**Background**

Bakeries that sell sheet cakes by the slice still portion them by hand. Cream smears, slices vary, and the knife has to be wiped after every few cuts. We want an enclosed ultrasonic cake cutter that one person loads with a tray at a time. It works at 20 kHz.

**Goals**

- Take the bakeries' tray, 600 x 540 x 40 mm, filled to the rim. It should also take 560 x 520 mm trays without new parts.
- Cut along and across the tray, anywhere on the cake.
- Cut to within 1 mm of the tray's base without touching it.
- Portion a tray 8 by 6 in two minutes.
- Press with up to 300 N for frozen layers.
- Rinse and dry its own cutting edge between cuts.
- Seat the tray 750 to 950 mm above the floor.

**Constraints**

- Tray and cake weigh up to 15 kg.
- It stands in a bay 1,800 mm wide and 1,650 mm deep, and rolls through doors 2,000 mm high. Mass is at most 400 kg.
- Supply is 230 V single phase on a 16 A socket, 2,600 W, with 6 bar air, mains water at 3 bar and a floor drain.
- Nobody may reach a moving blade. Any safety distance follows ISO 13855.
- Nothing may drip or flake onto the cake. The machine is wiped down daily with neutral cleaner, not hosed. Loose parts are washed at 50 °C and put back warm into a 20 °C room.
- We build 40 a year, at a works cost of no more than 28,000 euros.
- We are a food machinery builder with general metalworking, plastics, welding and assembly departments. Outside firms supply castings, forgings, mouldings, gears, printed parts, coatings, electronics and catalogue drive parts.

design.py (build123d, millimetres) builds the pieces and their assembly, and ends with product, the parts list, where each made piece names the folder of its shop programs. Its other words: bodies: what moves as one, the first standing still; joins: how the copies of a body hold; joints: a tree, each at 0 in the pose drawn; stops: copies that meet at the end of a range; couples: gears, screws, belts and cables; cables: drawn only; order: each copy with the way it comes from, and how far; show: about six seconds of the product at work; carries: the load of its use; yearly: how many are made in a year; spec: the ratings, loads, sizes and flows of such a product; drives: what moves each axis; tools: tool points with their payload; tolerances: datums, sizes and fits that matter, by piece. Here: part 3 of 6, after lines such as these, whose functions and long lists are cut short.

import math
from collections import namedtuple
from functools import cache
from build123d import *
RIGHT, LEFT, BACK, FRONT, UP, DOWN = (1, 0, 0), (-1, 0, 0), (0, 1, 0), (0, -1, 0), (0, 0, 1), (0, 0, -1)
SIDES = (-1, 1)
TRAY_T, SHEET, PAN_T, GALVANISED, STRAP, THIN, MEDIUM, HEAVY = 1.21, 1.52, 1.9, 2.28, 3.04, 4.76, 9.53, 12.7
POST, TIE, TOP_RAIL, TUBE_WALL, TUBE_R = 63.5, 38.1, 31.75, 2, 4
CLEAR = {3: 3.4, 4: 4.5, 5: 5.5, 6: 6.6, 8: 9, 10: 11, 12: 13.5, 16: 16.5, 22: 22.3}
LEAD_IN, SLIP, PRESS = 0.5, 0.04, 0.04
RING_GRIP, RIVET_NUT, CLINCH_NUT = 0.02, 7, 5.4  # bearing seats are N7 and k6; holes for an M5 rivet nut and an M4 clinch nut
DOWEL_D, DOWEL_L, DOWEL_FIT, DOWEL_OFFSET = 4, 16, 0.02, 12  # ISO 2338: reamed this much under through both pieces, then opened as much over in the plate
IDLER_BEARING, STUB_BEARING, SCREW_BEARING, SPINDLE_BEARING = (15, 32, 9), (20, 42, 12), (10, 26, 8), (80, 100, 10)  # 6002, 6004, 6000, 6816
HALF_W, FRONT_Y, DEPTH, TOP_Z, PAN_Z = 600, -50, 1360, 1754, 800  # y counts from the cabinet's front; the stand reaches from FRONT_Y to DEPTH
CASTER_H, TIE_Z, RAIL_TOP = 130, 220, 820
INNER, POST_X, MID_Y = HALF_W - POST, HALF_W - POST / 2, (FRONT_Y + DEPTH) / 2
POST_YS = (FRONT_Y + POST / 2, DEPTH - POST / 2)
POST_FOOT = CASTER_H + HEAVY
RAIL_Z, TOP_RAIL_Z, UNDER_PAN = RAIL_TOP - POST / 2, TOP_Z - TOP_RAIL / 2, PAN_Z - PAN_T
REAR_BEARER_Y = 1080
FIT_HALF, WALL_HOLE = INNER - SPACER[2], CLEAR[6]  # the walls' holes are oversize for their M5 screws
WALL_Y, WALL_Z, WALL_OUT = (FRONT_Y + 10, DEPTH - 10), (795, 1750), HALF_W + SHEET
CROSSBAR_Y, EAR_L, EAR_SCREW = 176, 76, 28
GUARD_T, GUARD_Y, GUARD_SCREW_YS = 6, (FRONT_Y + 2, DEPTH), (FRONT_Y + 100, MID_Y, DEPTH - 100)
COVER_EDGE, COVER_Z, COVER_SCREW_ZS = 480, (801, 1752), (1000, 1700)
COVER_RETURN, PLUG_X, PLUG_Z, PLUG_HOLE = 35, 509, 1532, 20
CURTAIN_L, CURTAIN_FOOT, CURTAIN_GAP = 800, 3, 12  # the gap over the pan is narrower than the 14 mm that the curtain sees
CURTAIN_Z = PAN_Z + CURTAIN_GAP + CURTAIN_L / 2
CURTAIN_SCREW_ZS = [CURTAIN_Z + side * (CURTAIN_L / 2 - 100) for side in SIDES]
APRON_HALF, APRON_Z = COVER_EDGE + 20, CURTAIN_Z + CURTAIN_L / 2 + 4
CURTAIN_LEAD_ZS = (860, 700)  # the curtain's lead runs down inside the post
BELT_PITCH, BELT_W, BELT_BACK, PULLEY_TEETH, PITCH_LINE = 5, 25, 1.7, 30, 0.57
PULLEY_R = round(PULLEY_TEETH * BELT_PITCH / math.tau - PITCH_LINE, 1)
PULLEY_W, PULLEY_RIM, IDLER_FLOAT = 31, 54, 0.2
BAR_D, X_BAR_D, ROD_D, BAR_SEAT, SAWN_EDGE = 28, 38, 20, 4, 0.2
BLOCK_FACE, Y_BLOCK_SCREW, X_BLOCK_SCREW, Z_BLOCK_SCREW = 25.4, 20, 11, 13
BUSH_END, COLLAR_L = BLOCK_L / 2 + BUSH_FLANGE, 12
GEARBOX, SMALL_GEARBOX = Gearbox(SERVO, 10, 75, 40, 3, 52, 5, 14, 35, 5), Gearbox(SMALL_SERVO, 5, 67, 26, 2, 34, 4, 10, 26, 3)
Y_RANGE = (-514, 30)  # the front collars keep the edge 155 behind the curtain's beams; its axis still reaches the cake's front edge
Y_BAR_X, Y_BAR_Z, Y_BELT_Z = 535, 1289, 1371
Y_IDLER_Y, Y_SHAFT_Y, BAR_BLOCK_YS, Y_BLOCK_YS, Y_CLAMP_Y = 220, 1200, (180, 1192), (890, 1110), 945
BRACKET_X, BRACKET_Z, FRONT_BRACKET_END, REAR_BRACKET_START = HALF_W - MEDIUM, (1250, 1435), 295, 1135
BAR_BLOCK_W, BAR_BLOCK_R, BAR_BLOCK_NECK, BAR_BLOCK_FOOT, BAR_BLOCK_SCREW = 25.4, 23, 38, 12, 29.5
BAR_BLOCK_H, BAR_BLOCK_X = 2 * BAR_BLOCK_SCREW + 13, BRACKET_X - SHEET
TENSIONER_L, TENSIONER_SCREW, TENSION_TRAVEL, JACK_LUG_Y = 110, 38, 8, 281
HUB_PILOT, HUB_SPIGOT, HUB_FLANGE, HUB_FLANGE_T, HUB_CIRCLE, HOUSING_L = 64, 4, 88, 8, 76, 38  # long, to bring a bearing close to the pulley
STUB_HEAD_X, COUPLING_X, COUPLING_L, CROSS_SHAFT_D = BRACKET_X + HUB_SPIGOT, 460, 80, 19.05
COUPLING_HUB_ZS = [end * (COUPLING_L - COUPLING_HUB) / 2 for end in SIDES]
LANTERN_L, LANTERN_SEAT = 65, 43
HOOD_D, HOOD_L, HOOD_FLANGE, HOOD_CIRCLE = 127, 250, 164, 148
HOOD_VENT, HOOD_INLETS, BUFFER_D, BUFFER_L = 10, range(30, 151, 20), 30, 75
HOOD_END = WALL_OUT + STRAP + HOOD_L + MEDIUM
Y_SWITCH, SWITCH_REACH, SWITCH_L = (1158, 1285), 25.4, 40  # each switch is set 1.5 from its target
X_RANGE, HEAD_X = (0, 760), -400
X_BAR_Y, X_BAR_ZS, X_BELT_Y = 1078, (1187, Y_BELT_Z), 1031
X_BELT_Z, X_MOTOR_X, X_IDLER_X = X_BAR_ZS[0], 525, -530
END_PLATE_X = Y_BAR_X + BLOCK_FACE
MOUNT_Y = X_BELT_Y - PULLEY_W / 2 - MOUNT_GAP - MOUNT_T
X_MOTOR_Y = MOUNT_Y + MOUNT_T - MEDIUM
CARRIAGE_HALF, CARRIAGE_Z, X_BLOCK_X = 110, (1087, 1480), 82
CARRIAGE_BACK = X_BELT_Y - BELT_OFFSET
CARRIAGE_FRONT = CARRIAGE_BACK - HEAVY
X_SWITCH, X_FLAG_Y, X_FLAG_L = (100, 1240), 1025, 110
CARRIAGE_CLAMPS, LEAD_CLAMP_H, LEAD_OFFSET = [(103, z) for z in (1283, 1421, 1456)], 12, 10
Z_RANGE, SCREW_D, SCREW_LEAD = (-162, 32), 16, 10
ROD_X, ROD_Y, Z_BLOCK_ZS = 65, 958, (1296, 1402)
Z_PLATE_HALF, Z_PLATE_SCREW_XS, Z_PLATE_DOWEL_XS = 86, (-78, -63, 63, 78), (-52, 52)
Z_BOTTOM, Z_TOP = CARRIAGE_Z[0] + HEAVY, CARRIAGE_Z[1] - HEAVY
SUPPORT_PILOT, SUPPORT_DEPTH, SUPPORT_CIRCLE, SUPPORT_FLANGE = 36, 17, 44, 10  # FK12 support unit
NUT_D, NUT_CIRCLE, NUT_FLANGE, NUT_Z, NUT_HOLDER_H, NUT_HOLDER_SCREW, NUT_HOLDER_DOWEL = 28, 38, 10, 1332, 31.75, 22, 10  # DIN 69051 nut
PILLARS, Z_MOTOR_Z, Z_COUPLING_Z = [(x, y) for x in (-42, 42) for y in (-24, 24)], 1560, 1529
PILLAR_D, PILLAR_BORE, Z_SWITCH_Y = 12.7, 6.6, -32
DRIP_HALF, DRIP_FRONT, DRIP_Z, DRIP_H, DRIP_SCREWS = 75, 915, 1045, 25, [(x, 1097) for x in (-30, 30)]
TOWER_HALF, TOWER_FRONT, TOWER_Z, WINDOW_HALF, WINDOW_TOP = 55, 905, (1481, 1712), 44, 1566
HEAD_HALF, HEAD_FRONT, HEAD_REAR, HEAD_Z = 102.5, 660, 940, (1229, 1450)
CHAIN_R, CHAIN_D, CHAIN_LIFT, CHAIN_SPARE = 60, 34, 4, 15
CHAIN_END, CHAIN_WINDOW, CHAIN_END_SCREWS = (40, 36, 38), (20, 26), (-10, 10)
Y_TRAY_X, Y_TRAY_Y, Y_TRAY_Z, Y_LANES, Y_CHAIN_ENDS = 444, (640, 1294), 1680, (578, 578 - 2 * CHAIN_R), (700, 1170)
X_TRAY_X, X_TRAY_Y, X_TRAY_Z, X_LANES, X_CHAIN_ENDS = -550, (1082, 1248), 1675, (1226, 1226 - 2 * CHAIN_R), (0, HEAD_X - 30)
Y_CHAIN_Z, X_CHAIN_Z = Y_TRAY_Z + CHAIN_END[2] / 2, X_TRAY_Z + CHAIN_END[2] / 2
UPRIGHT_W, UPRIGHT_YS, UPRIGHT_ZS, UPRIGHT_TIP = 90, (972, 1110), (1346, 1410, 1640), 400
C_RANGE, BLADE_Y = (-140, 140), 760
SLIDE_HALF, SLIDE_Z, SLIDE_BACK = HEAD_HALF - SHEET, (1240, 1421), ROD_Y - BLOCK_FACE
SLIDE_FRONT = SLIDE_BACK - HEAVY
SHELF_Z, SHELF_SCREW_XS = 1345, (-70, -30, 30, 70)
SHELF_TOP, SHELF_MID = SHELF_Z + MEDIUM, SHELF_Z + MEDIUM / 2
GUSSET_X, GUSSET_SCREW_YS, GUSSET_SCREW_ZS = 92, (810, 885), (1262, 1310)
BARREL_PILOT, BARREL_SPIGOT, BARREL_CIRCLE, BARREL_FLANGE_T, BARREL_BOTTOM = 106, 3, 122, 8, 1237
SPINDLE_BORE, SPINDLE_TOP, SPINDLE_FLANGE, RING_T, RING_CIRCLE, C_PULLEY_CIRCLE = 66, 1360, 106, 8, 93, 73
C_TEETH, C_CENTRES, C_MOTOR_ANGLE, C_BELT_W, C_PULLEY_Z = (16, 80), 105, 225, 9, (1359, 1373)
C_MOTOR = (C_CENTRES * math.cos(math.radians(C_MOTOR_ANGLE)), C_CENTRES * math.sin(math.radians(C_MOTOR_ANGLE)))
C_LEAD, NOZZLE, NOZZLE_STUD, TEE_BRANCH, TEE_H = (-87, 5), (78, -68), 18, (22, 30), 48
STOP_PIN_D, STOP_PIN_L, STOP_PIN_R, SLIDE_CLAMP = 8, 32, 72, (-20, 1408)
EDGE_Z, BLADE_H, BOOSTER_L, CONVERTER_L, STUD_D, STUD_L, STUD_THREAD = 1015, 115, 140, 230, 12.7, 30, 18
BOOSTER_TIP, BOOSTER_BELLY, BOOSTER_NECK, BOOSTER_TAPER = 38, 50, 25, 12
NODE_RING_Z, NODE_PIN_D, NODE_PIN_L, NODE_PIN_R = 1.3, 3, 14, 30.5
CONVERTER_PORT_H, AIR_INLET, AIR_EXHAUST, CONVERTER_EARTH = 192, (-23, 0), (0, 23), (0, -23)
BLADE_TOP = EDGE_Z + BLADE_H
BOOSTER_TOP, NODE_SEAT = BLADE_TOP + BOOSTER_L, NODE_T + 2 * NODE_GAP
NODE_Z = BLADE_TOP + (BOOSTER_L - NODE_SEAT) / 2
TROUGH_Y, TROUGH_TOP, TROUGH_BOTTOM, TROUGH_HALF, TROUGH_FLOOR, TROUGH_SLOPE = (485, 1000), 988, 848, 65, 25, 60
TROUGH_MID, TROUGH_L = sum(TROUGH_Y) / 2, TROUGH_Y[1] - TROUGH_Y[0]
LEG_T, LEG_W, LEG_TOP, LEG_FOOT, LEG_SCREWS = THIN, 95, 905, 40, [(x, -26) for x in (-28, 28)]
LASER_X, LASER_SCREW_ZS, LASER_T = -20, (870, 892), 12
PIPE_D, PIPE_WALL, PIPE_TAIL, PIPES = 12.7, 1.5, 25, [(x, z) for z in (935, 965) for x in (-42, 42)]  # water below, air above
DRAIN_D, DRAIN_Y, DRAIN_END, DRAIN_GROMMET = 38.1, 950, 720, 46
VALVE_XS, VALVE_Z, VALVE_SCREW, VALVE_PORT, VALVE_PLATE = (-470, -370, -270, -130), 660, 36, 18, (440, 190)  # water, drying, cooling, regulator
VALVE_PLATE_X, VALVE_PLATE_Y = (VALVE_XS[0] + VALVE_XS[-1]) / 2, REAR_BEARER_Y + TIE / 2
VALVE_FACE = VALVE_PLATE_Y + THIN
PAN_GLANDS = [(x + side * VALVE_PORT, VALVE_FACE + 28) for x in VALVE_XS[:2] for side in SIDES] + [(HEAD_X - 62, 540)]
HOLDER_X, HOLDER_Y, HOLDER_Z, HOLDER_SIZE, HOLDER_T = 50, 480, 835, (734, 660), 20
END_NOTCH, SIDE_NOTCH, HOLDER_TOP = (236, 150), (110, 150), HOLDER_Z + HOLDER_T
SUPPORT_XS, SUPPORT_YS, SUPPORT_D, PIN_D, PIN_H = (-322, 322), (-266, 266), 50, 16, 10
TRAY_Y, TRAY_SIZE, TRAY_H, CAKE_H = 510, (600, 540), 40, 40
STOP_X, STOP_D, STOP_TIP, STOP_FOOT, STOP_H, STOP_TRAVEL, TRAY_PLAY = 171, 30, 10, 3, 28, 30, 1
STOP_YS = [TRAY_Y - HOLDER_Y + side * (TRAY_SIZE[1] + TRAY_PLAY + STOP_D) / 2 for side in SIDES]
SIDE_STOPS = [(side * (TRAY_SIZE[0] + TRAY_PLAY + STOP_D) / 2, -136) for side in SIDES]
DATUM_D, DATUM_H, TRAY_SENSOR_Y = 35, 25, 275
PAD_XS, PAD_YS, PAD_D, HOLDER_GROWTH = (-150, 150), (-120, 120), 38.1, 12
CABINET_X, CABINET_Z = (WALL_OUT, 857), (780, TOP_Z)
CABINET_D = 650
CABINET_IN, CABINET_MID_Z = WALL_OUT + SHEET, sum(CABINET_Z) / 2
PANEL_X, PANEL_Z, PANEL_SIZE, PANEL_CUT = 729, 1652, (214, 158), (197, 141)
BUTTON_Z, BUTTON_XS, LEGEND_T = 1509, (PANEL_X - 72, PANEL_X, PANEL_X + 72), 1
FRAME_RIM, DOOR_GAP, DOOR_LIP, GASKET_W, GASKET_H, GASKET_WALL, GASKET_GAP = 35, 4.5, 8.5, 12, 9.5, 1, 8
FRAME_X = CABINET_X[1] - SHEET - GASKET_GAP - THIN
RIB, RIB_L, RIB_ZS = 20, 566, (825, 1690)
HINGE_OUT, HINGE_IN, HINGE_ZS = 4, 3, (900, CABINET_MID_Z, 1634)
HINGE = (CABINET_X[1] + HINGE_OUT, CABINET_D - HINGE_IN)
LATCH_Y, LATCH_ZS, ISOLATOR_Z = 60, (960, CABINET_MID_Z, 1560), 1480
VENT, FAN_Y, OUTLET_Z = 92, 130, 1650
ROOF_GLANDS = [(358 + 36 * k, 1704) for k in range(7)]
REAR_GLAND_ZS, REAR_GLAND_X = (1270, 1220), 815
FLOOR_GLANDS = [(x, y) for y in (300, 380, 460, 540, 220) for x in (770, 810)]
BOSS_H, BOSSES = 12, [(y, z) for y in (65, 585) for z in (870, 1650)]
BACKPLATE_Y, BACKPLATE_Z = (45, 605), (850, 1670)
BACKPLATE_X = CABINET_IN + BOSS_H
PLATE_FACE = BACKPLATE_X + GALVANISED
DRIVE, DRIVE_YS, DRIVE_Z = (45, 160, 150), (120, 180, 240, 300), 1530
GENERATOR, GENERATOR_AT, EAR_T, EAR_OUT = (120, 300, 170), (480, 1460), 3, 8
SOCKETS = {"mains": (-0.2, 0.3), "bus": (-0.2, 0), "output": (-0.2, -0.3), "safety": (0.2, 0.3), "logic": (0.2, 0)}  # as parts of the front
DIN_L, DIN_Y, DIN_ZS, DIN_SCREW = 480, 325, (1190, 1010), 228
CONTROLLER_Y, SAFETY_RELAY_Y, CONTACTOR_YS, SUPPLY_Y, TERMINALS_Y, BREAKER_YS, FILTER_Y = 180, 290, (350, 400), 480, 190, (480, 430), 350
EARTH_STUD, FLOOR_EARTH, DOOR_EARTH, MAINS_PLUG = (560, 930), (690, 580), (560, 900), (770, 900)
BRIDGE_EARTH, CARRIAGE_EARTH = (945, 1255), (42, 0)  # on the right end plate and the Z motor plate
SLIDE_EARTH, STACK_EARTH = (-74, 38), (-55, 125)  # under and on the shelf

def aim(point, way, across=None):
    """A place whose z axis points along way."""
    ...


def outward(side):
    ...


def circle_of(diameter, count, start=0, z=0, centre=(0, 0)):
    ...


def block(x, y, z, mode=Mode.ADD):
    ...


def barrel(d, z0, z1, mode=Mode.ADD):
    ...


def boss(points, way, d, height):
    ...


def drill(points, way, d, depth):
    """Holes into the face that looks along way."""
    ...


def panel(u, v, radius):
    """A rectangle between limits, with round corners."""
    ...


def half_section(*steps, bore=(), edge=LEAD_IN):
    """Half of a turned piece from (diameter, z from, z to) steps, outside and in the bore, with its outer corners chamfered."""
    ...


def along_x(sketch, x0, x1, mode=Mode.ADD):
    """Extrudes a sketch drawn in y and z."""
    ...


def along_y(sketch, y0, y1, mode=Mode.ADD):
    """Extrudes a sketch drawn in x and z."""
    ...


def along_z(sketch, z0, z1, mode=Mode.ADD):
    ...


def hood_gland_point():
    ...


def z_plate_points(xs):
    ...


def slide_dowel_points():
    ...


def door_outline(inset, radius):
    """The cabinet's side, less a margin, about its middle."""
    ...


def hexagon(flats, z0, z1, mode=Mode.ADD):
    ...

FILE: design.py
def make_ball_screw():
    """Ends machined for BF and FK12 supports; z = 0 is the face of the bottom plate."""
    top, bearing = CARRIAGE_Z[1] - SUPPORT_DEPTH - Z_BOTTOM, SCREW_BEARING
    with BuildPart() as screw:
        revolve(half_section((bearing[0] + RING_GRIP / 2, -bearing[2], 0), (13, 0, 3), (SCREW_D, 3, top), (12, top, top + 43),
                             (10, top + 43, Z_COUPLING_Z - 1 - Z_BOTTOM)), Axis.Z)
    return screw.part


def make_ball_nut():
    with BuildPart() as nut:
        with BuildSketch():
            Circle(24)
            Rectangle(48, 40, mode=Mode.INTERSECT)
        extrude(amount=NUT_FLANGE)
        barrel(NUT_D, -47, 0)
        barrel(SCREW_D + 0.05, -47, NUT_FLANGE, Mode.SUBTRACT)
        drill(circle_of(NUT_CIRCLE, 4, 45) + circle_of(NUT_CIRCLE, 2), DOWN, CLEAR[5], NUT_FLANGE)
    return nut.part


def make_support_housing():
    with BuildPart() as housing:
        along_z(panel((-22, 22), (-22, 22), 4), 0, SUPPORT_FLANGE)
        barrel(SUPPORT_PILOT - SLIP, -SUPPORT_DEPTH, 0)
        barrel(19.1, -SUPPORT_DEPTH, SUPPORT_FLANGE, Mode.SUBTRACT)
        drill(circle_of(SUPPORT_CIRCLE, 4, 45), DOWN, CLEAR[4], SUPPORT_FLANGE)
    return housing.part


def make_support_core():
    """The inner rings of two angular-contact bearings, with their lock nut."""
    with BuildPart() as core:
        barrel(19, -SUPPORT_DEPTH, SUPPORT_FLANGE + 0.2)
        hexagon(19, SUPPORT_FLANGE + 0.2, SUPPORT_FLANGE + 11)
        barrel(12, -SUPPORT_DEPTH, SUPPORT_FLANGE + 11, Mode.SUBTRACT)
    return core.part


def make_converter():
    """Cooling air goes in and out by two 6 mm push-in ports beside its cone; a third boss takes the earth wire."""
    ports = [(*at, CONVERTER_PORT_H) for at in (AIR_INLET, AIR_EXHAUST, CONVERTER_EARTH)]
    with BuildPart() as converter:
        with BuildSketch(Plane.XZ):
            Polygon((0, 0), (BOOSTER_TIP / 2, 0), (BOOSTER_TIP / 2, 15), (29, 15), (31, 17), (31, 158), (26, 163), (8, CONVERTER_L - 8), (8, CONVERTER_L),
                    (0, CONVERTER_L), align=None)
        revolve(axis=Axis.Z)
        boss(ports, DOWN, 12, 40)
        drill(ports, UP, 6, 12)
        drill([(0, 0, 0)], DOWN, STUD_D, STUD_THREAD)
    return converter.part


def make_stack_stud():
    with BuildPart() as stud:
        revolve(half_section((STUD_D, -STUD_L / 2, STUD_L / 2), edge=1), Axis.Z)
    return stud.part


def make_air_nozzle():
    """Its swivel tip is aimed under the clamp ring, at the booster."""
    joint, way = Vector(0, 0, -131), (Vector(NOZZLE).normalized() * -math.sqrt(3) + Vector(DOWN)) / 2
    with BuildPart() as nozzle:
        barrel(8, -120, NOZZLE_STUD)
        hexagon(13, -6, 0)
        hexagon(14, -126, -110)
        barrel(13, -138, -126)
        with Locations(aim(joint, way, way.cross(Vector(UP)))):
            Cone(4.5, 2.5, 20, align=(Align.CENTER, Align.CENTER, Align.MIN))
            Cylinder(1, 20, align=(Align.CENTER, Align.CENTER, Align.MIN), mode=Mode.SUBTRACT)
        barrel(3, joint.Z - 2, NOZZLE_STUD, Mode.SUBTRACT)
    return nozzle.part


def make_air_tee():
    """Screws onto the nozzle's stud: 6 mm push-in ports on top, from the valve, and at the side, to the converter."""
    reach, level = TEE_BRANCH
    with BuildPart() as tee:
        hexagon(13, 0, 10)
        barrel(12, 10, TEE_H)
        boss([(0, 0, level)], BACK, 11, reach)
        drill([(0, 0, 0)], DOWN, 8, 11)
        for at, way, depth in (((0, 0, TEE_H), UP, TEE_H), ((0, reach, level), BACK, reach)):
            drill([at], way, 6, 12)
            drill([at], way, 4, depth)
    return tee.part


def make_lead_clamp():
    """Its screw stands on the origin, and the lead runs along y."""
    with BuildPart() as clamp:
        along_y(panel((-LEAD_OFFSET - 7, 5), (0, LEAD_CLAMP_H), 1), -6, 6)
        drill([(-LEAD_OFFSET, 6, LEAD_CLAMP_H / 2)], BACK, 7, 12)
        drill([(0, 0, 0)], DOWN, CLEAR[4], LEAD_CLAMP_H)
    return clamp.part


def chain_end_holes():
    """Its underside and its back each have two threads: their places, and the way that the face looks."""
    _, thick, high = CHAIN_END
    return [([(x, 0, -high / 2) for x in CHAIN_END_SCREWS], DOWN), ([(x, thick / 2, 0) for x in CHAIN_END_SCREWS], BACK)]


def make_chain_end():
    """The leads run along x through its window, where they are tied to a comb."""
    with BuildPart() as end:
        Box(*CHAIN_END)
        for points, way in chain_end_holes():
            drill(points, way, 4, CHAIN_END[1] / 2)
        Box(CHAIN_END[0], *CHAIN_WINDOW, mode=Mode.SUBTRACT)
    return end.part


def make_cover_plug():
    """It snaps into a hole, through which a key aligns the curtain."""
    with BuildPart() as plug:
        with BuildSketch(Plane.XZ):
            hole = PLUG_HOLE / 2
            Polygon((0, -3.5), (hole - 0.5, -3.5), (hole + 0.4, -SHEET), (hole, -SHEET), (hole, 0), (hole + 2, 0), (hole, 1), (0, 1), align=None)
        revolve(axis=Axis.Z)
    return plug.part


def make_reference_switch():
    with BuildPart() as switch:
        barrel(8, -SWITCH_REACH, SWITCH_L - SWITCH_REACH)
        hexagon(13, 0, 4)
    return switch.part


def make_x_flag():
    with BuildPart() as flag:
        hexagon(10, 0, X_FLAG_L)
        barrel(6, -9, 0)
    return flag.part


def make_gland():
    with BuildPart() as gland:
        revolve(half_section((16, -8, 0), (15.2, 0, 5.5), (21.2, 5.5, 20), (17, 20, 25), edge=0), Axis.Z)
        hexagon(19, 0, 3.5)
        barrel(10, -8, 25, Mode.SUBTRACT)
    return gland.part


def make_grommet(wall, hole=13, bore=8, lip=1.5):
    with BuildPart() as grommet:
        revolve(half_section((hole + 2 * lip, -wall - 1.5, -wall), (hole, -wall, 0), (hole + lip, 0, 1.5), bore=[(bore, -wall - 1.5, 1.5)], edge=0.4), Axis.Z)
    return grommet.part


CASTER_WHEEL, CASTER_TRAIL = 100, 32


def make_caster_fork():
    axle = CASTER_WHEEL / 2 - CASTER_H
    with BuildPart() as fork:
        barrel(60, -22, 0)
        barrel(12, 0, 20)
        with BuildSketch() as cheek:
            Polygon((-22, -18), (22, -18), (CASTER_TRAIL + 12, axle), (CASTER_TRAIL + 8, axle - 12), (CASTER_TRAIL - 10, axle - 12), align=None)
        for x in (-21, 18):
            along_x(cheek.sketch, x, x + 3)
        boss([(-24, CASTER_TRAIL, axle)], RIGHT, 10, 48)
        block((-16, 16), (15, 85), (-21, -17))
    return fork.part


def make_caster_wheel():
    with BuildPart() as wheel:
        Cylinder(CASTER_WHEEL / 2, 32)
        fillet(wheel.edges().filter_by(GeomType.CIRCLE), 6)
        barrel(10.1, -16, 16, Mode.SUBTRACT)
    return wheel.part


def make_light_curtain():
    """Its feet lie on x = 0, behind the housing, and it looks along -x."""
    half, front, back = CURTAIN_L / 2, 6 - POST / 2, -6
    with BuildPart() as curtain:
        along_z(panel((COVER_EDGE - INNER + 0.5, -12), (front, back), 4), -half, half)
        for end, z in zip(SIDES, CURTAIN_SCREW_ZS):
            block((-30, -8), (-14, 7), (end * (half - 60), end * half))
            block((-14, 0), (-20, back), (z - CURTAIN_Z - 12, z - CURTAIN_Z + 12))
            block((-CURTAIN_FOOT, 0), (back, 10), (z - CURTAIN_Z - 12, z - CURTAIN_Z + 12))
        drill([(0, 0, z - CURTAIN_Z) for z in CURTAIN_SCREW_ZS], RIGHT, CLEAR[5], CURTAIN_FOOT)
    return curtain.part


PANEL_CLIPS = [(x, side) for x in (-60, 60) for side in SIDES]


def make_touch_panel():
    (wide, high), (cut_w, cut_h) = PANEL_SIZE, PANEL_CUT
    with BuildPart() as housing:
        along_z(panel((-wide / 2, wide / 2), (-high / 2, high / 2), 9), 0, 7)
        chamfer(housing.edges().group_by(Axis.Z)[-1], 1.5)
        along_z(panel((0.5 - cut_w / 2, cut_w / 2 - 0.5), (0.5 - cut_h / 2, cut_h / 2 - 0.5), 2), -39, 0)
        block((-77, 77), (-43, 43), (6, 7), Mode.SUBTRACT)
        for x, side in PANEL_CLIPS:
            block((x - 4, x + 4), (side * (cut_h / 2 - 4.5), side * cut_h / 2), (-20, -14), Mode.SUBTRACT)
    return housing.part


def make_screen():
    with BuildPart() as screen:
        block((-77, 77), (-43, 43), (6, 7))
    return screen.part


def make_panel_clip():
    with BuildPart() as clip:
        block((-7, 7), (0, 9), (-22, -SHEET))
        block((-4, 4), (-4, 0), (-20, -14))
    return clip.part


def operator(*steps):
    """A 22 mm control, IEC 60947-5-1."""
    revolve(half_section((22, -16, 0), *steps, edge=1.5), Axis.Z)


def make_start_button():
    with BuildPart() as button:
        operator((30, 0, 10), (36, 10, 24))
    return button.part


def make_stop_button():
    with BuildPart() as button:
        operator((30, 0, 14), (24, 14, 30), (40, 30, 50))
    return button.part


def make_key_switch():
    with BuildPart() as switch:
        operator((30, 0, 14), (22, 14, 22))
        block((-1.5, 1.5), (-10, 10), (22, 42))
    return switch.part


def make_isolator_handle():
    with BuildPart() as handle:
        operator((56, 0, 14))
        along_z(panel((-7, 7), (-27, 27), 3), 14, 32)
    return handle.part


def make_legend_plate():
    with BuildPart() as plate:
        along_z(panel((-18, 18), (-16, 35), 2), 0, LEGEND_T)
        barrel(CLEAR[22], 0, LEGEND_T, Mode.SUBTRACT)
    return plate.part


def make_contact_block(wide, high, deep):
    """Its ring nut draws it onto the control's barrel."""
    with BuildPart() as contacts:
        barrel(28, -10, 0)
        along_z(panel((-wide / 2, wide / 2), (-high / 2, high / 2), 2), -deep, -10)
        barrel(22, -17, 0, Mode.SUBTRACT)
    return contacts.part


def make_vent(deep):
    """A louvred filter that snaps into a square cut-out; the deep one holds the fan."""
    half = VENT / 2 - 0.2
    with BuildPart() as vent:
        along_z(panel((-53, 53), (-53, 53), 4), 0, 8)
        along_z(panel((-half, half), (-half, half), 2), -deep, 0)
        along_z(panel((1.5 - half, half - 1.5), (1.5 - half, half - 1.5), 1), -deep, 3, Mode.SUBTRACT)
        with BuildSketch():
            with GridLocations(0, 11, 1, 8):
                Rectangle(84, 6)
        extrude(amount=8, mode=Mode.SUBTRACT)
        for side in SIDES:
            with BuildSketch() as barb:
                Polygon((side * half, -SHEET), (side * (half + 0.8), -SHEET), (side * half, -SHEET - 5), align=None)
            along_y(barb.sketch, -8, 8)
        if deep > 20:
            barrel(36, 4 - deep, 24 - deep)
            for a, b in ((half, 3), (3, half)):
                block((-a, a), (-b, b), (-deep, 4 - deep))
    return vent.part


def make_plate_unit(wide, high, deep):
    """A drive or generator, with an ear above and below."""
    with BuildPart() as unit:
        block((-wide / 2, wide / 2), (-high / 2, high / 2), (0, deep))
        block((-wide / 2, wide / 2), (-high / 2 - 2 * EAR_OUT, high / 2 + 2 * EAR_OUT), (0, EAR_T))
        drill([(0, end * (high / 2 + EAR_OUT), 0) for end in SIDES], DOWN, CLEAR[4], EAR_T)
        with Locations(*[(wide / 2, 0, z) for z in range(15, deep - 40, 14)]):
            Box(16, high, 8, mode=Mode.SUBTRACT)
        with Locations(*[(x * wide, y * high, deep) for x, y in SOCKETS.values()]):
            Box(12, 0.2 * high, 12)
    return unit.part


def make_din_rail():
    """EN 60715, 35 x 7.5."""
    with BuildPart() as rail:
        with BuildSketch() as section:
            Polygon((-17.5, 6.5), (-13.5, 6.5), (-13.5, 0), (13.5, 0), (13.5, 6.5), (17.5, 6.5), (17.5, 7.5), (12.5, 7.5), (12.5, 1), (-12.5, 1), (-12.5, 7.5),
                    (-17.5, 7.5), align=None)
        along_x(section.sketch, -DIN_L / 2, DIN_L / 2)
        drill([(end * DIN_SCREW, 0, 0) for end in SIDES], DOWN, CLEAR[4], 1)
    return rail.part


def make_rail_unit(wide, high, deep):
    """A device that clips onto the rail, with a row of terminals above and below."""
    half, step = high / 2, min(deep - 8, 50)
    side = [(17.6, 7.5), (17.6, 6.5), (16.9, 6.5), (17.6, 3), (half, 3), (half, step), (half - 14, step), (half - 14, deep)]
    with BuildPart() as unit:
        with BuildSketch() as section:
            Polygon(*side, *[(-y, z) for y, z in side[::-1]], align=None)
        along_x(section.sketch, -wide / 2, wide / 2)
        count = int(wide // 11)
        drill([((k - (count - 1) / 2) * 11, end * (half - 7), step) for k in range(count) for end in SIDES], UP, 5, 4)
    return unit.part


def make_door_gasket():
    """Hollow, and at its free height: the door stands 1.5 proud on it, and the cams' ramps take 2."""
    top = (GASKET_GAP + GASKET_H) / 2
    with BuildPart() as gasket:
        for wall, mode in ((0, Mode.ADD), (GASKET_WALL, Mode.SUBTRACT)):
            band = door_outline(FRAME_RIM - 2 - GASKET_W + wall, 12 + GASKET_W - wall) - door_outline(FRAME_RIM - 2 - wall, 12 + wall)
            along_z(band, top - GASKET_H + wall, top - wall, mode)
    return gasket.part


def make_hinge_pin():
    """The fixed half of a weld-on hinge."""
    with BuildPart() as half:
        revolve(half_section((8, -50, 0), (5, 0, 22), edge=1), Axis.Z)
        block((-HINGE_OUT, 0), (0, HINGE_IN), (-49, -1))
        block((FRAME_X + THIN + 1 - HINGE[0], 0), (-1, HINGE_IN - SHEET), (-49, -1))
    return half.part


def make_hinge_knuckle():
    with BuildPart() as half:
        revolve(half_section((7.8, 0, 50), edge=0.5), Axis.Z)
        block((-HINGE_OUT, -1), (-16, -2), (1, 49))
        barrel(5.1, 0, 23, Mode.SUBTRACT)
    return half.part


def make_door_buffer():
    with BuildPart() as buffer:
        revolve(half_section((8, -9, 0), (BUFFER_D, 0, 5), (19, 5, BUFFER_L - 18), (BUFFER_D, BUFFER_L - 18, BUFFER_L), edge=0), Axis.Z)
    return buffer.part


LATCH_GRIP = CABINET_X[1] - FRAME_X


def make_latch_body():
    with BuildPart() as body:
        revolve(half_section((22, 0.2 - LATCH_GRIP, 0), (28, 0, 4), bore=[(12.1, 0.2 - LATCH_GRIP, -4), (17, -4, 4)]), Axis.Z)
        block((-12, 1.5), (-12, 1.5), (-LATCH_GRIP, 2.5 - LATCH_GRIP), Mode.SUBTRACT)  # the cam's lug has a quarter turn here
    return body.part


def make_latch_spindle():
    with BuildPart() as spindle:
        revolve(half_section((12, -LATCH_GRIP, -4), (16.8, -4, -2), edge=0), Axis.Z)
        block((-4, 4), (-4, 4), (-LATCH_GRIP - 3, 3))
        drill([(0, 0, -LATCH_GRIP - 3)], DOWN, 5, 10)
    return spindle.part


def make_latch_cam():
    with BuildPart() as cam:
        along_z(panel((-10, 36), (-10, 10), 6), -LATCH_GRIP - 3, -LATCH_GRIP)
        for side in SIDES:
            with BuildSketch() as ramp:
                Polygon((side * 3, -LATCH_GRIP), (side * 10, -LATCH_GRIP), (side * 10, -LATCH_GRIP - 2), align=None)
            along_x(ramp.sketch, 20, 36, Mode.SUBTRACT)
        block((-4, 4), (-4, 4), (-LATCH_GRIP - 3, 0), Mode.SUBTRACT)
        block((-10, -7), (-1.5, 1.5), (-LATCH_GRIP, 2 - LATCH_GRIP))
    return cam.part


def make_mains_plug():
    with BuildPart() as plug:
        revolve(half_section((24, 0, 25), (52, 25, 95), (43, 95, 130), edge=2), Axis.Z)
    return plug.part


def valve_foot():
    block((-VALVE_SCREW - 8, VALVE_SCREW + 8), (-15, 15), (0, EAR_T))
    drill([(end * VALVE_SCREW, 0, 0) for end in SIDES], DOWN, CLEAR[4], EAR_T)
    block((-28, 28), (-30, 30), (0, 44))


def make_valve(inlet, hose, *outlets):
    """Below, a G1/2 inlet for water or a push-in one for air; above, push-in outlets for its hoses. The fittings are drawn with it."""
    with BuildPart() as valve:
        valve_foot()
        along_z(panel((-16, 16), (-20, 20), 5), 44, 88)
        boss([(x, 30, 28) for x in outlets], BACK, 14, 12)
        drill([(x, 42, 28) for x in outlets], BACK, hose, 12)
        boss([(0, -30, 28)], FRONT, inlet + 8, 16)
        drill([(0, -46, 28)], FRONT, inlet, 14)
    return valve.part


def make_regulator():
    """A G1/4 inlet on one side, two 8 mm outlets on the other."""
    with BuildPart() as regulator:
        valve_foot()
        boss([(0, 30, 28)], BACK, 32, 40)
        boss([(0, -30, 28)], FRONT, 36, 70)
        barrel(40, 44, 62)
        drill([(-28, 0, 28)], LEFT, 11.8, 12)
        drill([(28, side * 15, 28) for side in SIDES], RIGHT, 8, 12)
    return regulator.part


def make_pipe_fitting():
    with BuildPart() as fitting:
        revolve(half_section((21, -18, 4), (15, 4, 22), bore=[(PIPE_D, -18, 0), (8, 0, 22)]), Axis.Z)
    return fitting.part


def make_laser_sensor():
    """Its back is y = 0 and it looks down."""
    with BuildPart() as sensor:
        along_y(panel((-11, 11), (-20, 32), 2), -LASER_T, 0)
        drill([(0, 0, z - LASER_SCREW_ZS[0]) for z in LASER_SCREW_ZS], BACK, CLEAR[3], LASER_T)
    return sensor.part


def make_laser_lens():
    with BuildPart() as lens:
        boss([(0, -LASER_T / 2, -20)], DOWN, 11, 26)
    return lens.part


def make_tray_sensor():
    with BuildPart() as sensor:
        revolve(half_section((30, -25, HOLDER_TOP - 5 - PAN_Z), edge=2), Axis.Z)
        hexagon(36, 0, 5)
    return sensor.part


def make_thumb_screw():
    with BuildPart() as screw:
        revolve(half_section((6, -30, 0), (12, 0, 8), (24, 8, 13)), Axis.Z)
    return screw.part


def make_baking_tray():
    wide, deep = TRAY_SIZE[0] / 2, TRAY_SIZE[1] / 2
    with BuildPart() as tray:
        along_z(panel((-wide, wide), (-deep, deep), 4), 0, TRAY_H)
        offset(amount=-TRAY_T, openings=tray.faces().sort_by(Axis.Z)[-1])
    return tray.part

def make_cake():
    wide, deep = TRAY_SIZE[0] / 2 - 6, TRAY_SIZE[1] / 2 - 6
    with BuildPart() as cake:
        along_z(panel((-wide, wide), (-deep, deep), 8), 0, CAKE_H)
        fillet(cake.edges().group_by(Axis.Z)[-1], 5)
    return cake.part


# Where every copy stands


def seats(points, way, across=None):
    return [aim(p, way, across) for p in points]


def within(place, points, way):
    """Seats that are given in a piece's own coordinates."""
    return [place * aim(p, way) for p in points]


def on_head(y, places):
    return [(HEAD_X + x, y, z) for x, z in places]


def on_wall(x, places):
    return [(x, y, z) for y, z in places]


def on_backplate(places, lift=0):
    return seats(on_wall(PLATE_FACE + lift, places), RIGHT)


def facing(side):
    """Turns a piece drawn for the right side."""
    return Rot(0, 0, 90 - 90 * side)


def drive_places(at, box):
    """Gearbox and motor from the gearbox's output face."""
    return at, at * Pos(0, 0, -box.length)


def motor_screws(at, servo):
    return within(at, circle_of(servo.circle, 4, 45, -servo.flange), DOWN)


def block_dowels(blocks, face, screw):
    return [at for b in blocks for at in within(b, [(face, end * screw, end * DOWEL_OFFSET) for end in SIDES], RIGHT)]


y_bar_blocks = [aim((s * Y_BAR_X, y, Y_BAR_Z), way, outward(s)) for s in SIDES for y, way in zip(BAR_BLOCK_YS, (BACK, FRONT))]
y_blocks = [aim((s * Y_BAR_X, y, Y_BAR_Z), way, outward(s)) for s in SIDES for y, way in zip(Y_BLOCK_YS, (FRONT, BACK))]
x_blocks = [aim((HEAD_X + s * X_BLOCK_X, X_BAR_Y, z), outward(s), FRONT) for z in X_BAR_ZS for s in SIDES]
z_blocks = [aim((HEAD_X + s * ROD_X, ROD_Y, z), way, FRONT) for s in SIDES for z, way in zip(Z_BLOCK_ZS, (DOWN, UP))]
idlers = [aim((s * Y_BAR_X, Y_IDLER_Y, Y_BELT_Z), outward(-s)) for s in SIDES] + [aim((X_IDLER_X, X_BELT_Y, X_BELT_Z), BACK)]
axles = [at * Pos(0, 0, -PULLEY_W / 2) for at in idlers]
idler_mount = aim((X_IDLER_X, MOUNT_Y, X_BELT_Z), BACK)
jack_lugs = [aim((s * (BRACKET_X - MEDIUM / 2), JACK_LUG_Y, Y_BELT_Z), BACK, outward(-s)) for s in SIDES]
idler_bearings = [at * Pos(0, 0, z) for at in idlers for z in (-PULLEY_W / 2, PULLEY_W / 2 - IDLER_BEARING[2])]
stubs = [aim((s * Y_BAR_X, Y_SHAFT_Y, Y_BELT_Z), outward(s)) for s in SIDES]
stub_housings = [aim((s * BRACKET_X, Y_SHAFT_Y, Y_BELT_Z), outward(-s)) for s in SIDES]
stub_bearings = [at * Pos(0, 0, z) for at in stub_housings for z in (-HUB_SPIGOT, HOUSING_L - STUB_BEARING[2])]
couplings = seats([(s * COUPLING_X, Y_SHAFT_Y, Y_BELT_Z) for s in SIDES], RIGHT)
coupling_caps = [at * Pos(0, 0, z) for at in couplings for z in COUPLING_HUB_ZS]
lantern = aim((HALF_W, Y_SHAFT_Y, Y_BELT_Z), RIGHT)
hood = lantern * Pos(0, 0, SHEET)
hood_gland = hood * Pos(*hood_gland_point()[:2], HOOD_END - WALL_OUT)
y_gearbox, y_motor = drive_places(aim((HALF_W + LANTERN_L, Y_SHAFT_Y, Y_BELT_Z), LEFT, (0, -1, -1)), GEARBOX)
x_gearbox, x_motor = drive_places(aim((X_MOTOR_X, X_MOTOR_Y, X_BELT_Z), BACK, DOWN), GEARBOX)
c_gearbox, c_motor = drive_places(aim((HEAD_X + C_MOTOR[0], BLADE_Y + C_MOTOR[1], SHELF_Z), UP, BACK), SMALL_GEARBOX)
z_motor = aim((HEAD_X, ROD_Y, Z_MOTOR_Z), DOWN)
x_pulley = aim((X_MOTOR_X, X_BELT_Y, X_BELT_Z), BACK, DOWN)
c_pulley = c_gearbox * Pos(0, 0, sum(C_PULLEY_Z) / 2 - SHELF_Z)
belt_clamps = [Pos(s * Y_BAR_X, Y_CLAMP_Y, Y_BELT_Z + PULLEY_R) * facing(s) for s in SIDES] + [Pos(HEAD_X, X_BELT_Y, X_BELT_Z + PULLEY_R) * Rot(0, 0, -90)]
spindle_bearings = [Pos(HEAD_X, BLADE_Y, z) for z in (BARREL_BOTTOM, SHELF_Z + BARREL_SPIGOT - SPINDLE_BEARING[2])]
screw_bearing = Pos(HEAD_X, ROD_Y, Z_BOTTOM - SCREW_BEARING[2])
on_screw, on_blade = Pos(HEAD_X, ROD_Y, 0), Pos(HEAD_X, BLADE_Y, 0)
casters = [Pos(s * POST_X, y, CASTER_H) for s in SIDES for y in POST_YS]
cover_face = INNER - SHEET
trough_legs = [Pos(HEAD_X, y, PAN_Z) * Rot(0, 0, turn) for y, turn in zip(TROUGH_Y, (0, 180))]
laser = Pos(HEAD_X + LASER_X, TROUGH_Y[0] - LEG_T, LASER_SCREW_ZS[0])
supports = [(HOLDER_X + x, HOLDER_Y + y) for x in SUPPORT_XS[::-1] for y in SUPPORT_YS]
stops = [(HOLDER_X + s * STOP_X, HOLDER_Y + y) for s in SIDES for y in STOP_YS]
side_stops = [(HOLDER_X + x, HOLDER_Y + y) for x, y in SIDE_STOPS]
valves = seats([(x, VALVE_FACE, VALVE_Z) for x in VALVE_XS], BACK, LEFT)
touch_panel = aim((PANEL_X, 0, PANEL_Z), FRONT)
latches = seats([(CABINET_X[1], LATCH_Y, z) for z in LATCH_ZS], RIGHT, FRONT)
earth_bosses = [aim((*FLOOR_EARTH, CABINET_Z[0] + SHEET), UP), aim((CABINET_X[1] - SHEET, *DOOR_EARTH), LEFT)]
earth_points = [*[at * Pos(0, 0, BOSS_H) for at in earth_bosses], aim((END_PLATE_X, *BRIDGE_EARTH), LEFT), on_screw * Pos(*CARRIAGE_EARTH, Z_MOTOR_Z),
                on_blade * aim((*SLIDE_EARTH, SHELF_Z), DOWN), on_blade * aim((*STACK_EARTH, SHELF_TOP), UP, LEFT),
                on_blade * aim((*CONVERTER_EARTH, BOOSTER_TOP + CONVERTER_PORT_H), UP, FRONT)]
cabinet_side = [(CABINET_D / 2, CABINET_MID_Z)]
dowel_joints = [*block_dowels(y_blocks, BLOCK_FACE, Y_BLOCK_SCREW), *block_dowels(x_blocks, X_BAR_Y - CARRIAGE_BACK, X_BLOCK_SCREW),
                *block_dowels(z_blocks, BLOCK_FACE, Z_BLOCK_SCREW), *seats(on_head(SLIDE_BACK, slide_dowel_points()[-2:]), FRONT),
                *seats(on_head(CARRIAGE_FRONT, z_plate_points(Z_PLATE_DOWEL_XS)), BACK)]
lead_clamps = seats(on_head(CARRIAGE_FRONT, CARRIAGE_CLAMPS) + on_head(SLIDE_FRONT, [SLIDE_CLAMP]), FRONT)
chain_ends = [*[Pos(x, y, Y_CHAIN_Z + lift) * Rot(0, 0, 90) for x, y, lift in zip(Y_LANES, Y_CHAIN_ENDS, (0, CHAIN_LIFT))],
              Pos(X_CHAIN_ENDS[0], X_LANES[0], X_CHAIN_Z), Pos(X_CHAIN_ENDS[1], X_LANES[1], X_CHAIN_Z + CHAIN_LIFT) * Rot(180, 0, 0)]
chain_end_seats = [at for end, face in zip(chain_ends, (0, 1, 0, 0)) for at in within(end, *chain_end_holes()[face])]

# Glands through sheet, each with the thickness between it and its lock nut
sheet_glands = [*[(at, PAN_T) for at in seats([(x, y, PAN_Z) for x, y in PAN_GLANDS], UP)],
                *[(at, SHEET) for at in seats([(x, y, CABINET_Z[0]) for x, y in FLOOR_GLANDS], DOWN)],
                *[(at, SHEET) for at in seats([(REAR_GLAND_X, CABINET_D, z) for z in REAR_GLAND_ZS], BACK)],
                *[(at, 2 * SHEET) for at in seats(on_wall(HALF_W, ROOF_GLANDS), LEFT)]]

places = {
    "Front post": [Pos(s * POST_X, POST_YS[0], POST_FOOT) * facing(s) for s in SIDES],
    "Rear post": [Pos(s * POST_X, POST_YS[1], POST_FOOT) for s in SIDES],
    "Post cap": [at * Pos(0, 0, TOP_Z - PAN_T - CASTER_H) for at in casters],
    "Foot plate": casters,
    "Side rail": [Pos(s * POST_X, MID_Y, RAIL_Z) * facing(s) for s in SIDES],
    "Cross rail": [Pos(0, POST_YS[0] + PAN_T, UNDER_PAN - POST / 2), Pos(0, POST_YS[1], RAIL_Z)],
    "Bearer": [Pos(0, HOLDER_Y + y, UNDER_PAN - TIE / 2) for y in SUPPORT_YS],
    "Cross tie": [*[Pos(0, y, TIE_Z) for y in POST_YS], *[Pos(0, y, UNDER_PAN - TIE / 2) for y in (REAR_BEARER_Y, *[HOLDER_Y + y for y in PAD_YS])]],
    "Side tie": [Pos(s * POST_X, MID_Y, TIE_Z) for s in SIDES],
    "Left top rail": [Pos(-POST_X, MID_Y, TOP_RAIL_Z)],
    "Right top rail": [Pos(POST_X, MID_Y, TOP_RAIL_Z)],
    "Rear top rail": [Pos(0, POST_YS[1], TOP_RAIL_Z)],
    "Crossbar": [Pos(0, CROSSBAR_Y, TOP_RAIL_Z)],
    "Crossbar ear": [Pos(s * (FIT_HALF - THIN / 2), CROSSBAR_Y, TOP_RAIL_Z) for s in SIDES],
    "Pan": [Pos(0, 0, PAN_Z)],
    "Left wall": [Pos(-WALL_OUT, 0, WALL_Z[0])],
    "Right wall": [Pos(HALF_W, 0, WALL_Z[0])],
    "Rear wall": [Pos(0, DEPTH, WALL_Z[0])],
    "Left curtain cover": [Pos(-INNER, POST_YS[0], COVER_Z[0])],
    "Right curtain cover": [Pos(INNER, POST_YS[0], COVER_Z[0])],
    "Cover plug": seats([(s * PLUG_X, FRONT_Y, PLUG_Z) for s in SIDES], FRONT),
    "Top guard": [Pos(0, GUARD_Y[0], TOP_Z)],
    "Guard apron": [aim((0, GUARD_Y[0] + GUARD_T, APRON_Z), FRONT)],
    "Caster fork": casters,
    "Caster wheel": [at * aim((0, CASTER_TRAIL, CASTER_WHEEL / 2 - CASTER_H), RIGHT) for at in casters],
    "Curtain sender": [Pos(-cover_face, POST_YS[0], CURTAIN_Z) * Rot(0, 180, 0)],
    "Curtain receiver": [Pos(cover_face, POST_YS[0], CURTAIN_Z)],
    "Grommet": [aim((s * INNER, POST_YS[0], z), outward(-s)) for s in SIDES for z in CURTAIN_LEAD_ZS],

    "Front bracket": [Pos(s * (HALF_W - MEDIUM / 2), Y_IDLER_Y, Y_BELT_Z) for s in SIDES],
    "Rear bracket": [Pos(s * (HALF_W - MEDIUM / 2), Y_SHAFT_Y, Y_BELT_Z) for s in SIDES],
    "Bar block": y_bar_blocks,
    "Bar shim": [aim((s * BAR_BLOCK_X, y, Y_BAR_Z), outward(s)) for s in SIDES for y in BAR_BLOCK_YS],
    "Y bar": seats([(s * Y_BAR_X, BAR_BLOCK_YS[0] - BAR_BLOCK_W / 2, Y_BAR_Z) for s in SIDES], BACK),
    "Y collar": [aim((s * Y_BAR_X, y + end * BUSH_END + stroke, Y_BAR_Z), (0, end, 0), DOWN)
                 for s in SIDES for y, end, stroke in zip(Y_BLOCK_YS, SIDES, Y_RANGE)],
    "Tensioner": [aim((s * BRACKET_X, Y_IDLER_Y, Y_BELT_Z), outward(-s)) for s in SIDES],
    "Jack lug": jack_lugs,
    "Y axle": axles[:2],
    "X axle": axles[2:],
    "Axle washer": [idler_mount * aim((0, 0, 0), DOWN)],
    "Idler": idlers,
    "Idler inner ring": idler_bearings,
    "Idler outer ring": idler_bearings,
    "Idler washer": [at * Pos(0, 0, PULLEY_W / 2 + IDLER_FLOAT) for at in idlers],
    "Stub housing": stub_housings,
    "Stub inner ring": stub_bearings,
    "Stub outer ring": stub_bearings,
    "Idle stub": stubs[:1],
    "Drive stub": stubs[1:],
    "Key": stubs,
    "Y pulley": stubs,
    "Cross shaft": [aim((0, Y_SHAFT_Y, Y_BELT_Z), RIGHT)],
    "Coupling base": [at * Rot(0, 0, 180) for at in couplings],
    "Coupling cap": coupling_caps,
    "Y belt": seats([(s * Y_BAR_X, Y_IDLER_Y, Y_BELT_Z) for s in SIDES], RIGHT),
    "Lantern": [lantern],
    "Lip seal": [lantern * Pos(0, 0, -HUB_SPIGOT)],
    "Y coupling": [y_gearbox * Pos(0, 0, GEARBOX.reach)],
    "Hood flange": [hood],
    "Hood tube": [hood * Pos(0, 0, STRAP)],
    "Hood cap": [hood * Pos(0, 0, STRAP + HOOD_L)],
    "Door buffer": [hood * Pos(0, 0, HOOD_END - WALL_OUT)],
    "Gearbox case": [y_gearbox, x_gearbox],
    "Gearbox input": [y_gearbox, x_gearbox],
    "Gearbox output": [y_gearbox, x_gearbox],
    "Servo case": [y_motor, x_motor],
    "Servo rotor": [y_motor, x_motor],
    "Reference switch": [aim((HALF_W, *Y_SWITCH), RIGHT), *seats(on_head(CARRIAGE_FRONT, [X_SWITCH]), FRONT), on_screw * Pos(0, Z_SWITCH_Y, CARRIAGE_Z[1])],

    "Left end plate": [Pos(-END_PLATE_X, X_BAR_Y, X_BAR_ZS[1])],
    "Right end plate": [Pos(END_PLATE_X, X_BAR_Y, X_BAR_ZS[1])],
    "X bar": seats([(-END_PLATE_X - BAR_SEAT, X_BAR_Y, z) for z in X_BAR_ZS], RIGHT),
    "Y block": y_blocks,
    "X block": x_blocks,
    "Floating bush": y_blocks[:2],
    "Y bush": y_blocks[2:],
    "X bush": x_blocks,
    "X collar": [aim((HEAD_X + end * (X_BLOCK_X + BUSH_END) + stroke, X_BAR_Y, X_BAR_ZS[1]), outward(end)) for end, stroke in zip(SIDES, X_RANGE)],
    "Dowel": [at * Pos(0, 0, -DOWEL_L / 2) for at in dowel_joints],
    "Belt clamp": belt_clamps,
    "Clamp cap": [at * Pos(0, 0, BELT_BACK) for at in belt_clamps],
    "X motor mount": [aim((X_MOTOR_X, MOUNT_Y, X_BELT_Z), BACK)],
    "X idler mount": [idler_mount],
    "X pulley": [x_pulley],
    "X belt": [aim((X_IDLER_X, X_BELT_Y, X_BELT_Z), BACK)],
    "X flag": [aim((END_PLATE_X, X_FLAG_Y, X_SWITCH[1]), LEFT, UP)],
    "Y chain tray": [Pos(HALF_W, Y_TRAY_Y[0], Y_TRAY_Z)],
    "X chain tray": [Pos(0, X_TRAY_Y[0], X_TRAY_Z)],
    "Left upright": [Pos(-END_PLATE_X - HEAVY, UPRIGHT_YS[0], UPRIGHT_ZS[0])],
    "Right upright": [Pos(END_PLATE_X + HEAVY, UPRIGHT_YS[0], UPRIGHT_ZS[0])],
    "Chain end": chain_ends,
    "Lead clamp": lead_clamps,

    "Carriage plate": [Pos(HEAD_X, CARRIAGE_FRONT, CARRIAGE_Z[0])],
    "Z bottom plate": [on_screw * Pos(0, 0, Z_BOTTOM)],
    "Z top plate": [on_screw * Pos(0, 0, Z_TOP) * Rot(0, 180, 0)],
    "Z rod": [on_screw * Pos(s * ROD_X, 0, Z_BOTTOM - BAR_SEAT) for s in SIDES],
    "Rod collar": [on_screw * aim((s * ROD_X, 0, z + end * BUSH_END + stroke), (0, 0, end), BACK) for s in SIDES for z, end,
                   stroke in zip(Z_BLOCK_ZS, SIDES, Z_RANGE)],
    "Ball screw": [on_screw * Pos(0, 0, Z_BOTTOM)],
    "Ball nut": [on_screw * Pos(0, 0, NUT_Z)],
    "Screw inner ring": [screw_bearing],
    "Screw outer ring": [screw_bearing],
    "Support housing": [on_screw * Pos(0, 0, CARRIAGE_Z[1])],
    "Support core": [on_screw * Pos(0, 0, CARRIAGE_Z[1])],
    "Z coupling": [on_screw * Pos(0, 0, Z_COUPLING_Z)],
    "Pillar": [on_screw * Pos(x, y, CARRIAGE_Z[1]) for x, y in PILLARS],
    "Z motor plate": [on_screw * Pos(0, 0, Z_MOTOR_Z)],
    "Z servo case": [z_motor],
    "Z servo rotor": [z_motor],
    "Tower": [Pos(HEAD_X, TOWER_FRONT, TOWER_Z[0])],
    "Tower back": [Pos(HEAD_X, CARRIAGE_BACK, TOWER_Z[0])],
    "Drip tray": [Pos(HEAD_X, CARRIAGE_BACK, DRIP_Z)],
    "Drip tray end": [Pos(HEAD_X + s * (DRIP_HALF - SHEET / 2), CARRIAGE_BACK, DRIP_Z) for s in SIDES],

    "Slide plate": [Pos(HEAD_X, SLIDE_FRONT, SLIDE_Z[0])],
    "Z block": z_blocks,
    "Rod bush": z_blocks,
    "Nut holder": [on_screw * Pos(0, 0, NUT_Z)],
    "Shelf": [on_blade * Pos(0, 0, SHELF_Z)],
    "Gusset": [Pos(HEAD_X + s * GUSSET_X, SLIDE_FRONT, SHELF_Z) for s in SIDES],
    "Head cover": [Pos(HEAD_X, HEAD_FRONT, HEAD_Z[0])],
    "Head cover side": [Pos(HEAD_X - HEAD_HALF, HEAD_FRONT, HEAD_Z[0])],
    "Spindle housing": [on_blade * Pos(0, 0, SHELF_Z)],
    "Spindle inner ring": spindle_bearings,
    "Spindle outer ring": spindle_bearings,
    "Spindle": [on_blade * Pos(0, 0, NODE_Z)],
    "Spindle shim": [on_blade * Pos(0, 0, SHELF_Z + BARREL_SPIGOT)],
    "Spindle pulley": [on_blade * Pos(0, 0, SPINDLE_TOP)],
    "Stop ring": [on_blade * Pos(0, 0, C_PULLEY_Z[1])],
    "Stop pin": [on_blade * Pos(0, STOP_PIN_R, SHELF_Z)],
    "Clamp ring": [on_blade * Pos(0, 0, NODE_Z)],
    "Node pin": [on_blade * Pos(0, NODE_PIN_R, NODE_Z - RING_T)],
    "Node O-ring": [on_blade * Pos(0, 0, NODE_Z + z) for z in (NODE_RING_Z, NODE_SEAT - NODE_RING_Z)],
    "Booster": [on_blade * Pos(0, 0, BLADE_TOP)],
    "Converter": [on_blade * Pos(0, 0, BOOSTER_TOP)],
    "Stack stud": [on_blade * Pos(0, 0, z) for z in (BLADE_TOP, BOOSTER_TOP)],
    "Blade": [aim((HEAD_X, BLADE_Y, BLADE_TOP), RIGHT)],
    "C gearbox case": [c_gearbox],
    "C gearbox input": [c_gearbox],
    "C gearbox output": [c_gearbox],
    "C servo case": [c_motor],
    "C servo rotor": [c_motor],
    "C pulley": [c_pulley],
    "C belt": [on_blade * Pos(0, 0, sum(C_PULLEY_Z) / 2) * Rot(0, 0, C_MOTOR_ANGLE)],
    "Shelf grommet": [on_blade * aim((*C_LEAD, SHELF_Z), DOWN)],
    "Air nozzle": [on_blade * Pos(*NOZZLE, SHELF_Z)],
    "Air tee": [on_blade * Pos(*NOZZLE, SHELF_TOP)],

    "Trough": [Pos(HEAD_X, TROUGH_MID, TROUGH_BOTTOM)],
    "Trough front": [Pos(HEAD_X, TROUGH_Y[0], TROUGH_BOTTOM)],
    "Trough rear": [Pos(HEAD_X, TROUGH_Y[1] - STRAP, TROUGH_BOTTOM)],
    "Trough leg": trough_legs,
    "Trough lid": [Pos(HEAD_X, TROUGH_MID, TROUGH_TOP + SHEET) * Rot(0, 180, 0)],
    "Spray pipe": [aim((HEAD_X + x, TROUGH_Y[0] + STRAP, z), BACK, (-x, 0, 0)) for x, z in PIPES],
    "Pipe fitting": seats(on_head(TROUGH_Y[1] + PIPE_TAIL, PIPES), BACK),
    "Drain pipe": [Pos(HEAD_X, DRAIN_Y, DRAIN_END)],
    "Drain grommet": [Pos(HEAD_X, DRAIN_Y, PAN_Z)],
    "Laser sensor": [laser],
    "Laser lens": [laser],
    "Valve plate": [Pos(VALVE_PLATE_X, VALVE_PLATE_Y, VALVE_Z)],
    "Water valve": [valves[0]],
    "Drying valve": [valves[1]],
    "Cooling valve": [valves[2]],
    "Regulator": [valves[3]],

    "Holder": [Pos(HOLDER_X, HOLDER_Y, HOLDER_Z)],
    "Datum post": [Pos(*supports[0], PAN_Z)],
    "Holder support": [Pos(x, y, PAN_Z) for x, y in supports[1:]],
    "Holder pad": [Pos(HOLDER_X + x, HOLDER_Y + y, PAN_Z) for x in PAD_XS for y in PAD_YS],
    "Tray stop": [Pos(x, y, HOLDER_TOP) for x, y in stops],
    "Side stop": [Pos(x, y, HOLDER_TOP) for x, y in side_stops],
    "Thumb screw": seats([(x, y, HOLDER_Z) for x, y in stops + side_stops], DOWN),
    "Tray sensor": [Pos(HOLDER_X, TRAY_SENSOR_Y, PAN_Z)],
    "Sensor nut": [aim((HOLDER_X, TRAY_SENSOR_Y, UNDER_PAN), DOWN)],
    "Baking tray": [Pos(HOLDER_X, TRAY_Y, HOLDER_TOP)],
    "Cake": [Pos(HOLDER_X, TRAY_Y, HOLDER_TOP + TRAY_T)],

    "Cabinet shell": [Pos(CABINET_X[0], 0, CABINET_Z[0])],
    "Cabinet top": [Pos(CABINET_X[0], 0, CABINET_Z[1] - SHEET)],
    "Cabinet floor": [Pos(CABINET_X[0], 0, CABINET_Z[0])],
    "Door frame": seats(on_wall(FRAME_X, cabinet_side), RIGHT),
    "Door gasket": seats(on_wall(FRAME_X + THIN, cabinet_side), RIGHT),
    "Door": seats(on_wall(CABINET_X[1], cabinet_side), LEFT),
    "Door rib": [Pos(CABINET_X[1] - SHEET, CABINET_D / 2, z) for z in RIB_ZS],
    "Hinge pin": [Pos(*HINGE, z) for z in HINGE_ZS],
    "Hinge knuckle": [Pos(*HINGE, z) for z in HINGE_ZS],
    "Latch body": latches,
    "Latch spindle": latches,
    "Latch cam": latches,
    "Latch nut": [at * aim((0, 0, -SHEET), DOWN) for at in latches],
    "Weld boss": seats(on_wall(CABINET_IN, BOSSES), RIGHT) + earth_bosses,
    "Backplate": [aim((BACKPLATE_X, 0, BACKPLATE_Z[0]), RIGHT)],
    "Touch panel": [touch_panel],
    "Screen": [touch_panel],
    "Panel clip": [touch_panel * Pos(x, s * (PANEL_CUT[1] / 2 - 0.5), 0) * facing(s) for x, s in PANEL_CLIPS],
    "Start button": [aim((BUTTON_XS[0], 0, BUTTON_Z), FRONT)],
    "Legend plate": [aim((BUTTON_XS[1], 0, BUTTON_Z), FRONT)],
    "Stop button": [aim((BUTTON_XS[1], -LEGEND_T, BUTTON_Z), FRONT)],
    "Key switch": [aim((BUTTON_XS[2], 0, BUTTON_Z), FRONT)],
    "Contact block": seats([(x, SHEET, BUTTON_Z) for x in BUTTON_XS], FRONT),
    "Isolator handle": [aim((PANEL_X, CABINET_D, ISOLATOR_Z), BACK)],
    "Isolator": [aim((PANEL_X, CABINET_D - SHEET, ISOLATOR_Z), BACK)],
    "Filter fan": [aim((PANEL_X, FAN_Y, CABINET_Z[0]), DOWN)],
    "Air outlet": [aim((PANEL_X, CABINET_D, OUTLET_Z), BACK)],
    "Servo drive": on_backplate([(y, DRIVE_Z) for y in DRIVE_YS]),
    "Generator": on_backplate([GENERATOR_AT]),
    "DIN rail": on_backplate([(DIN_Y, z) for z in DIN_ZS]),
    "Controller": on_backplate([(CONTROLLER_Y, DIN_ZS[0])]),
    "Safety relay": on_backplate([(SAFETY_RELAY_Y, DIN_ZS[0])]),
    "Contactor": on_backplate([(y, DIN_ZS[0]) for y in CONTACTOR_YS]),
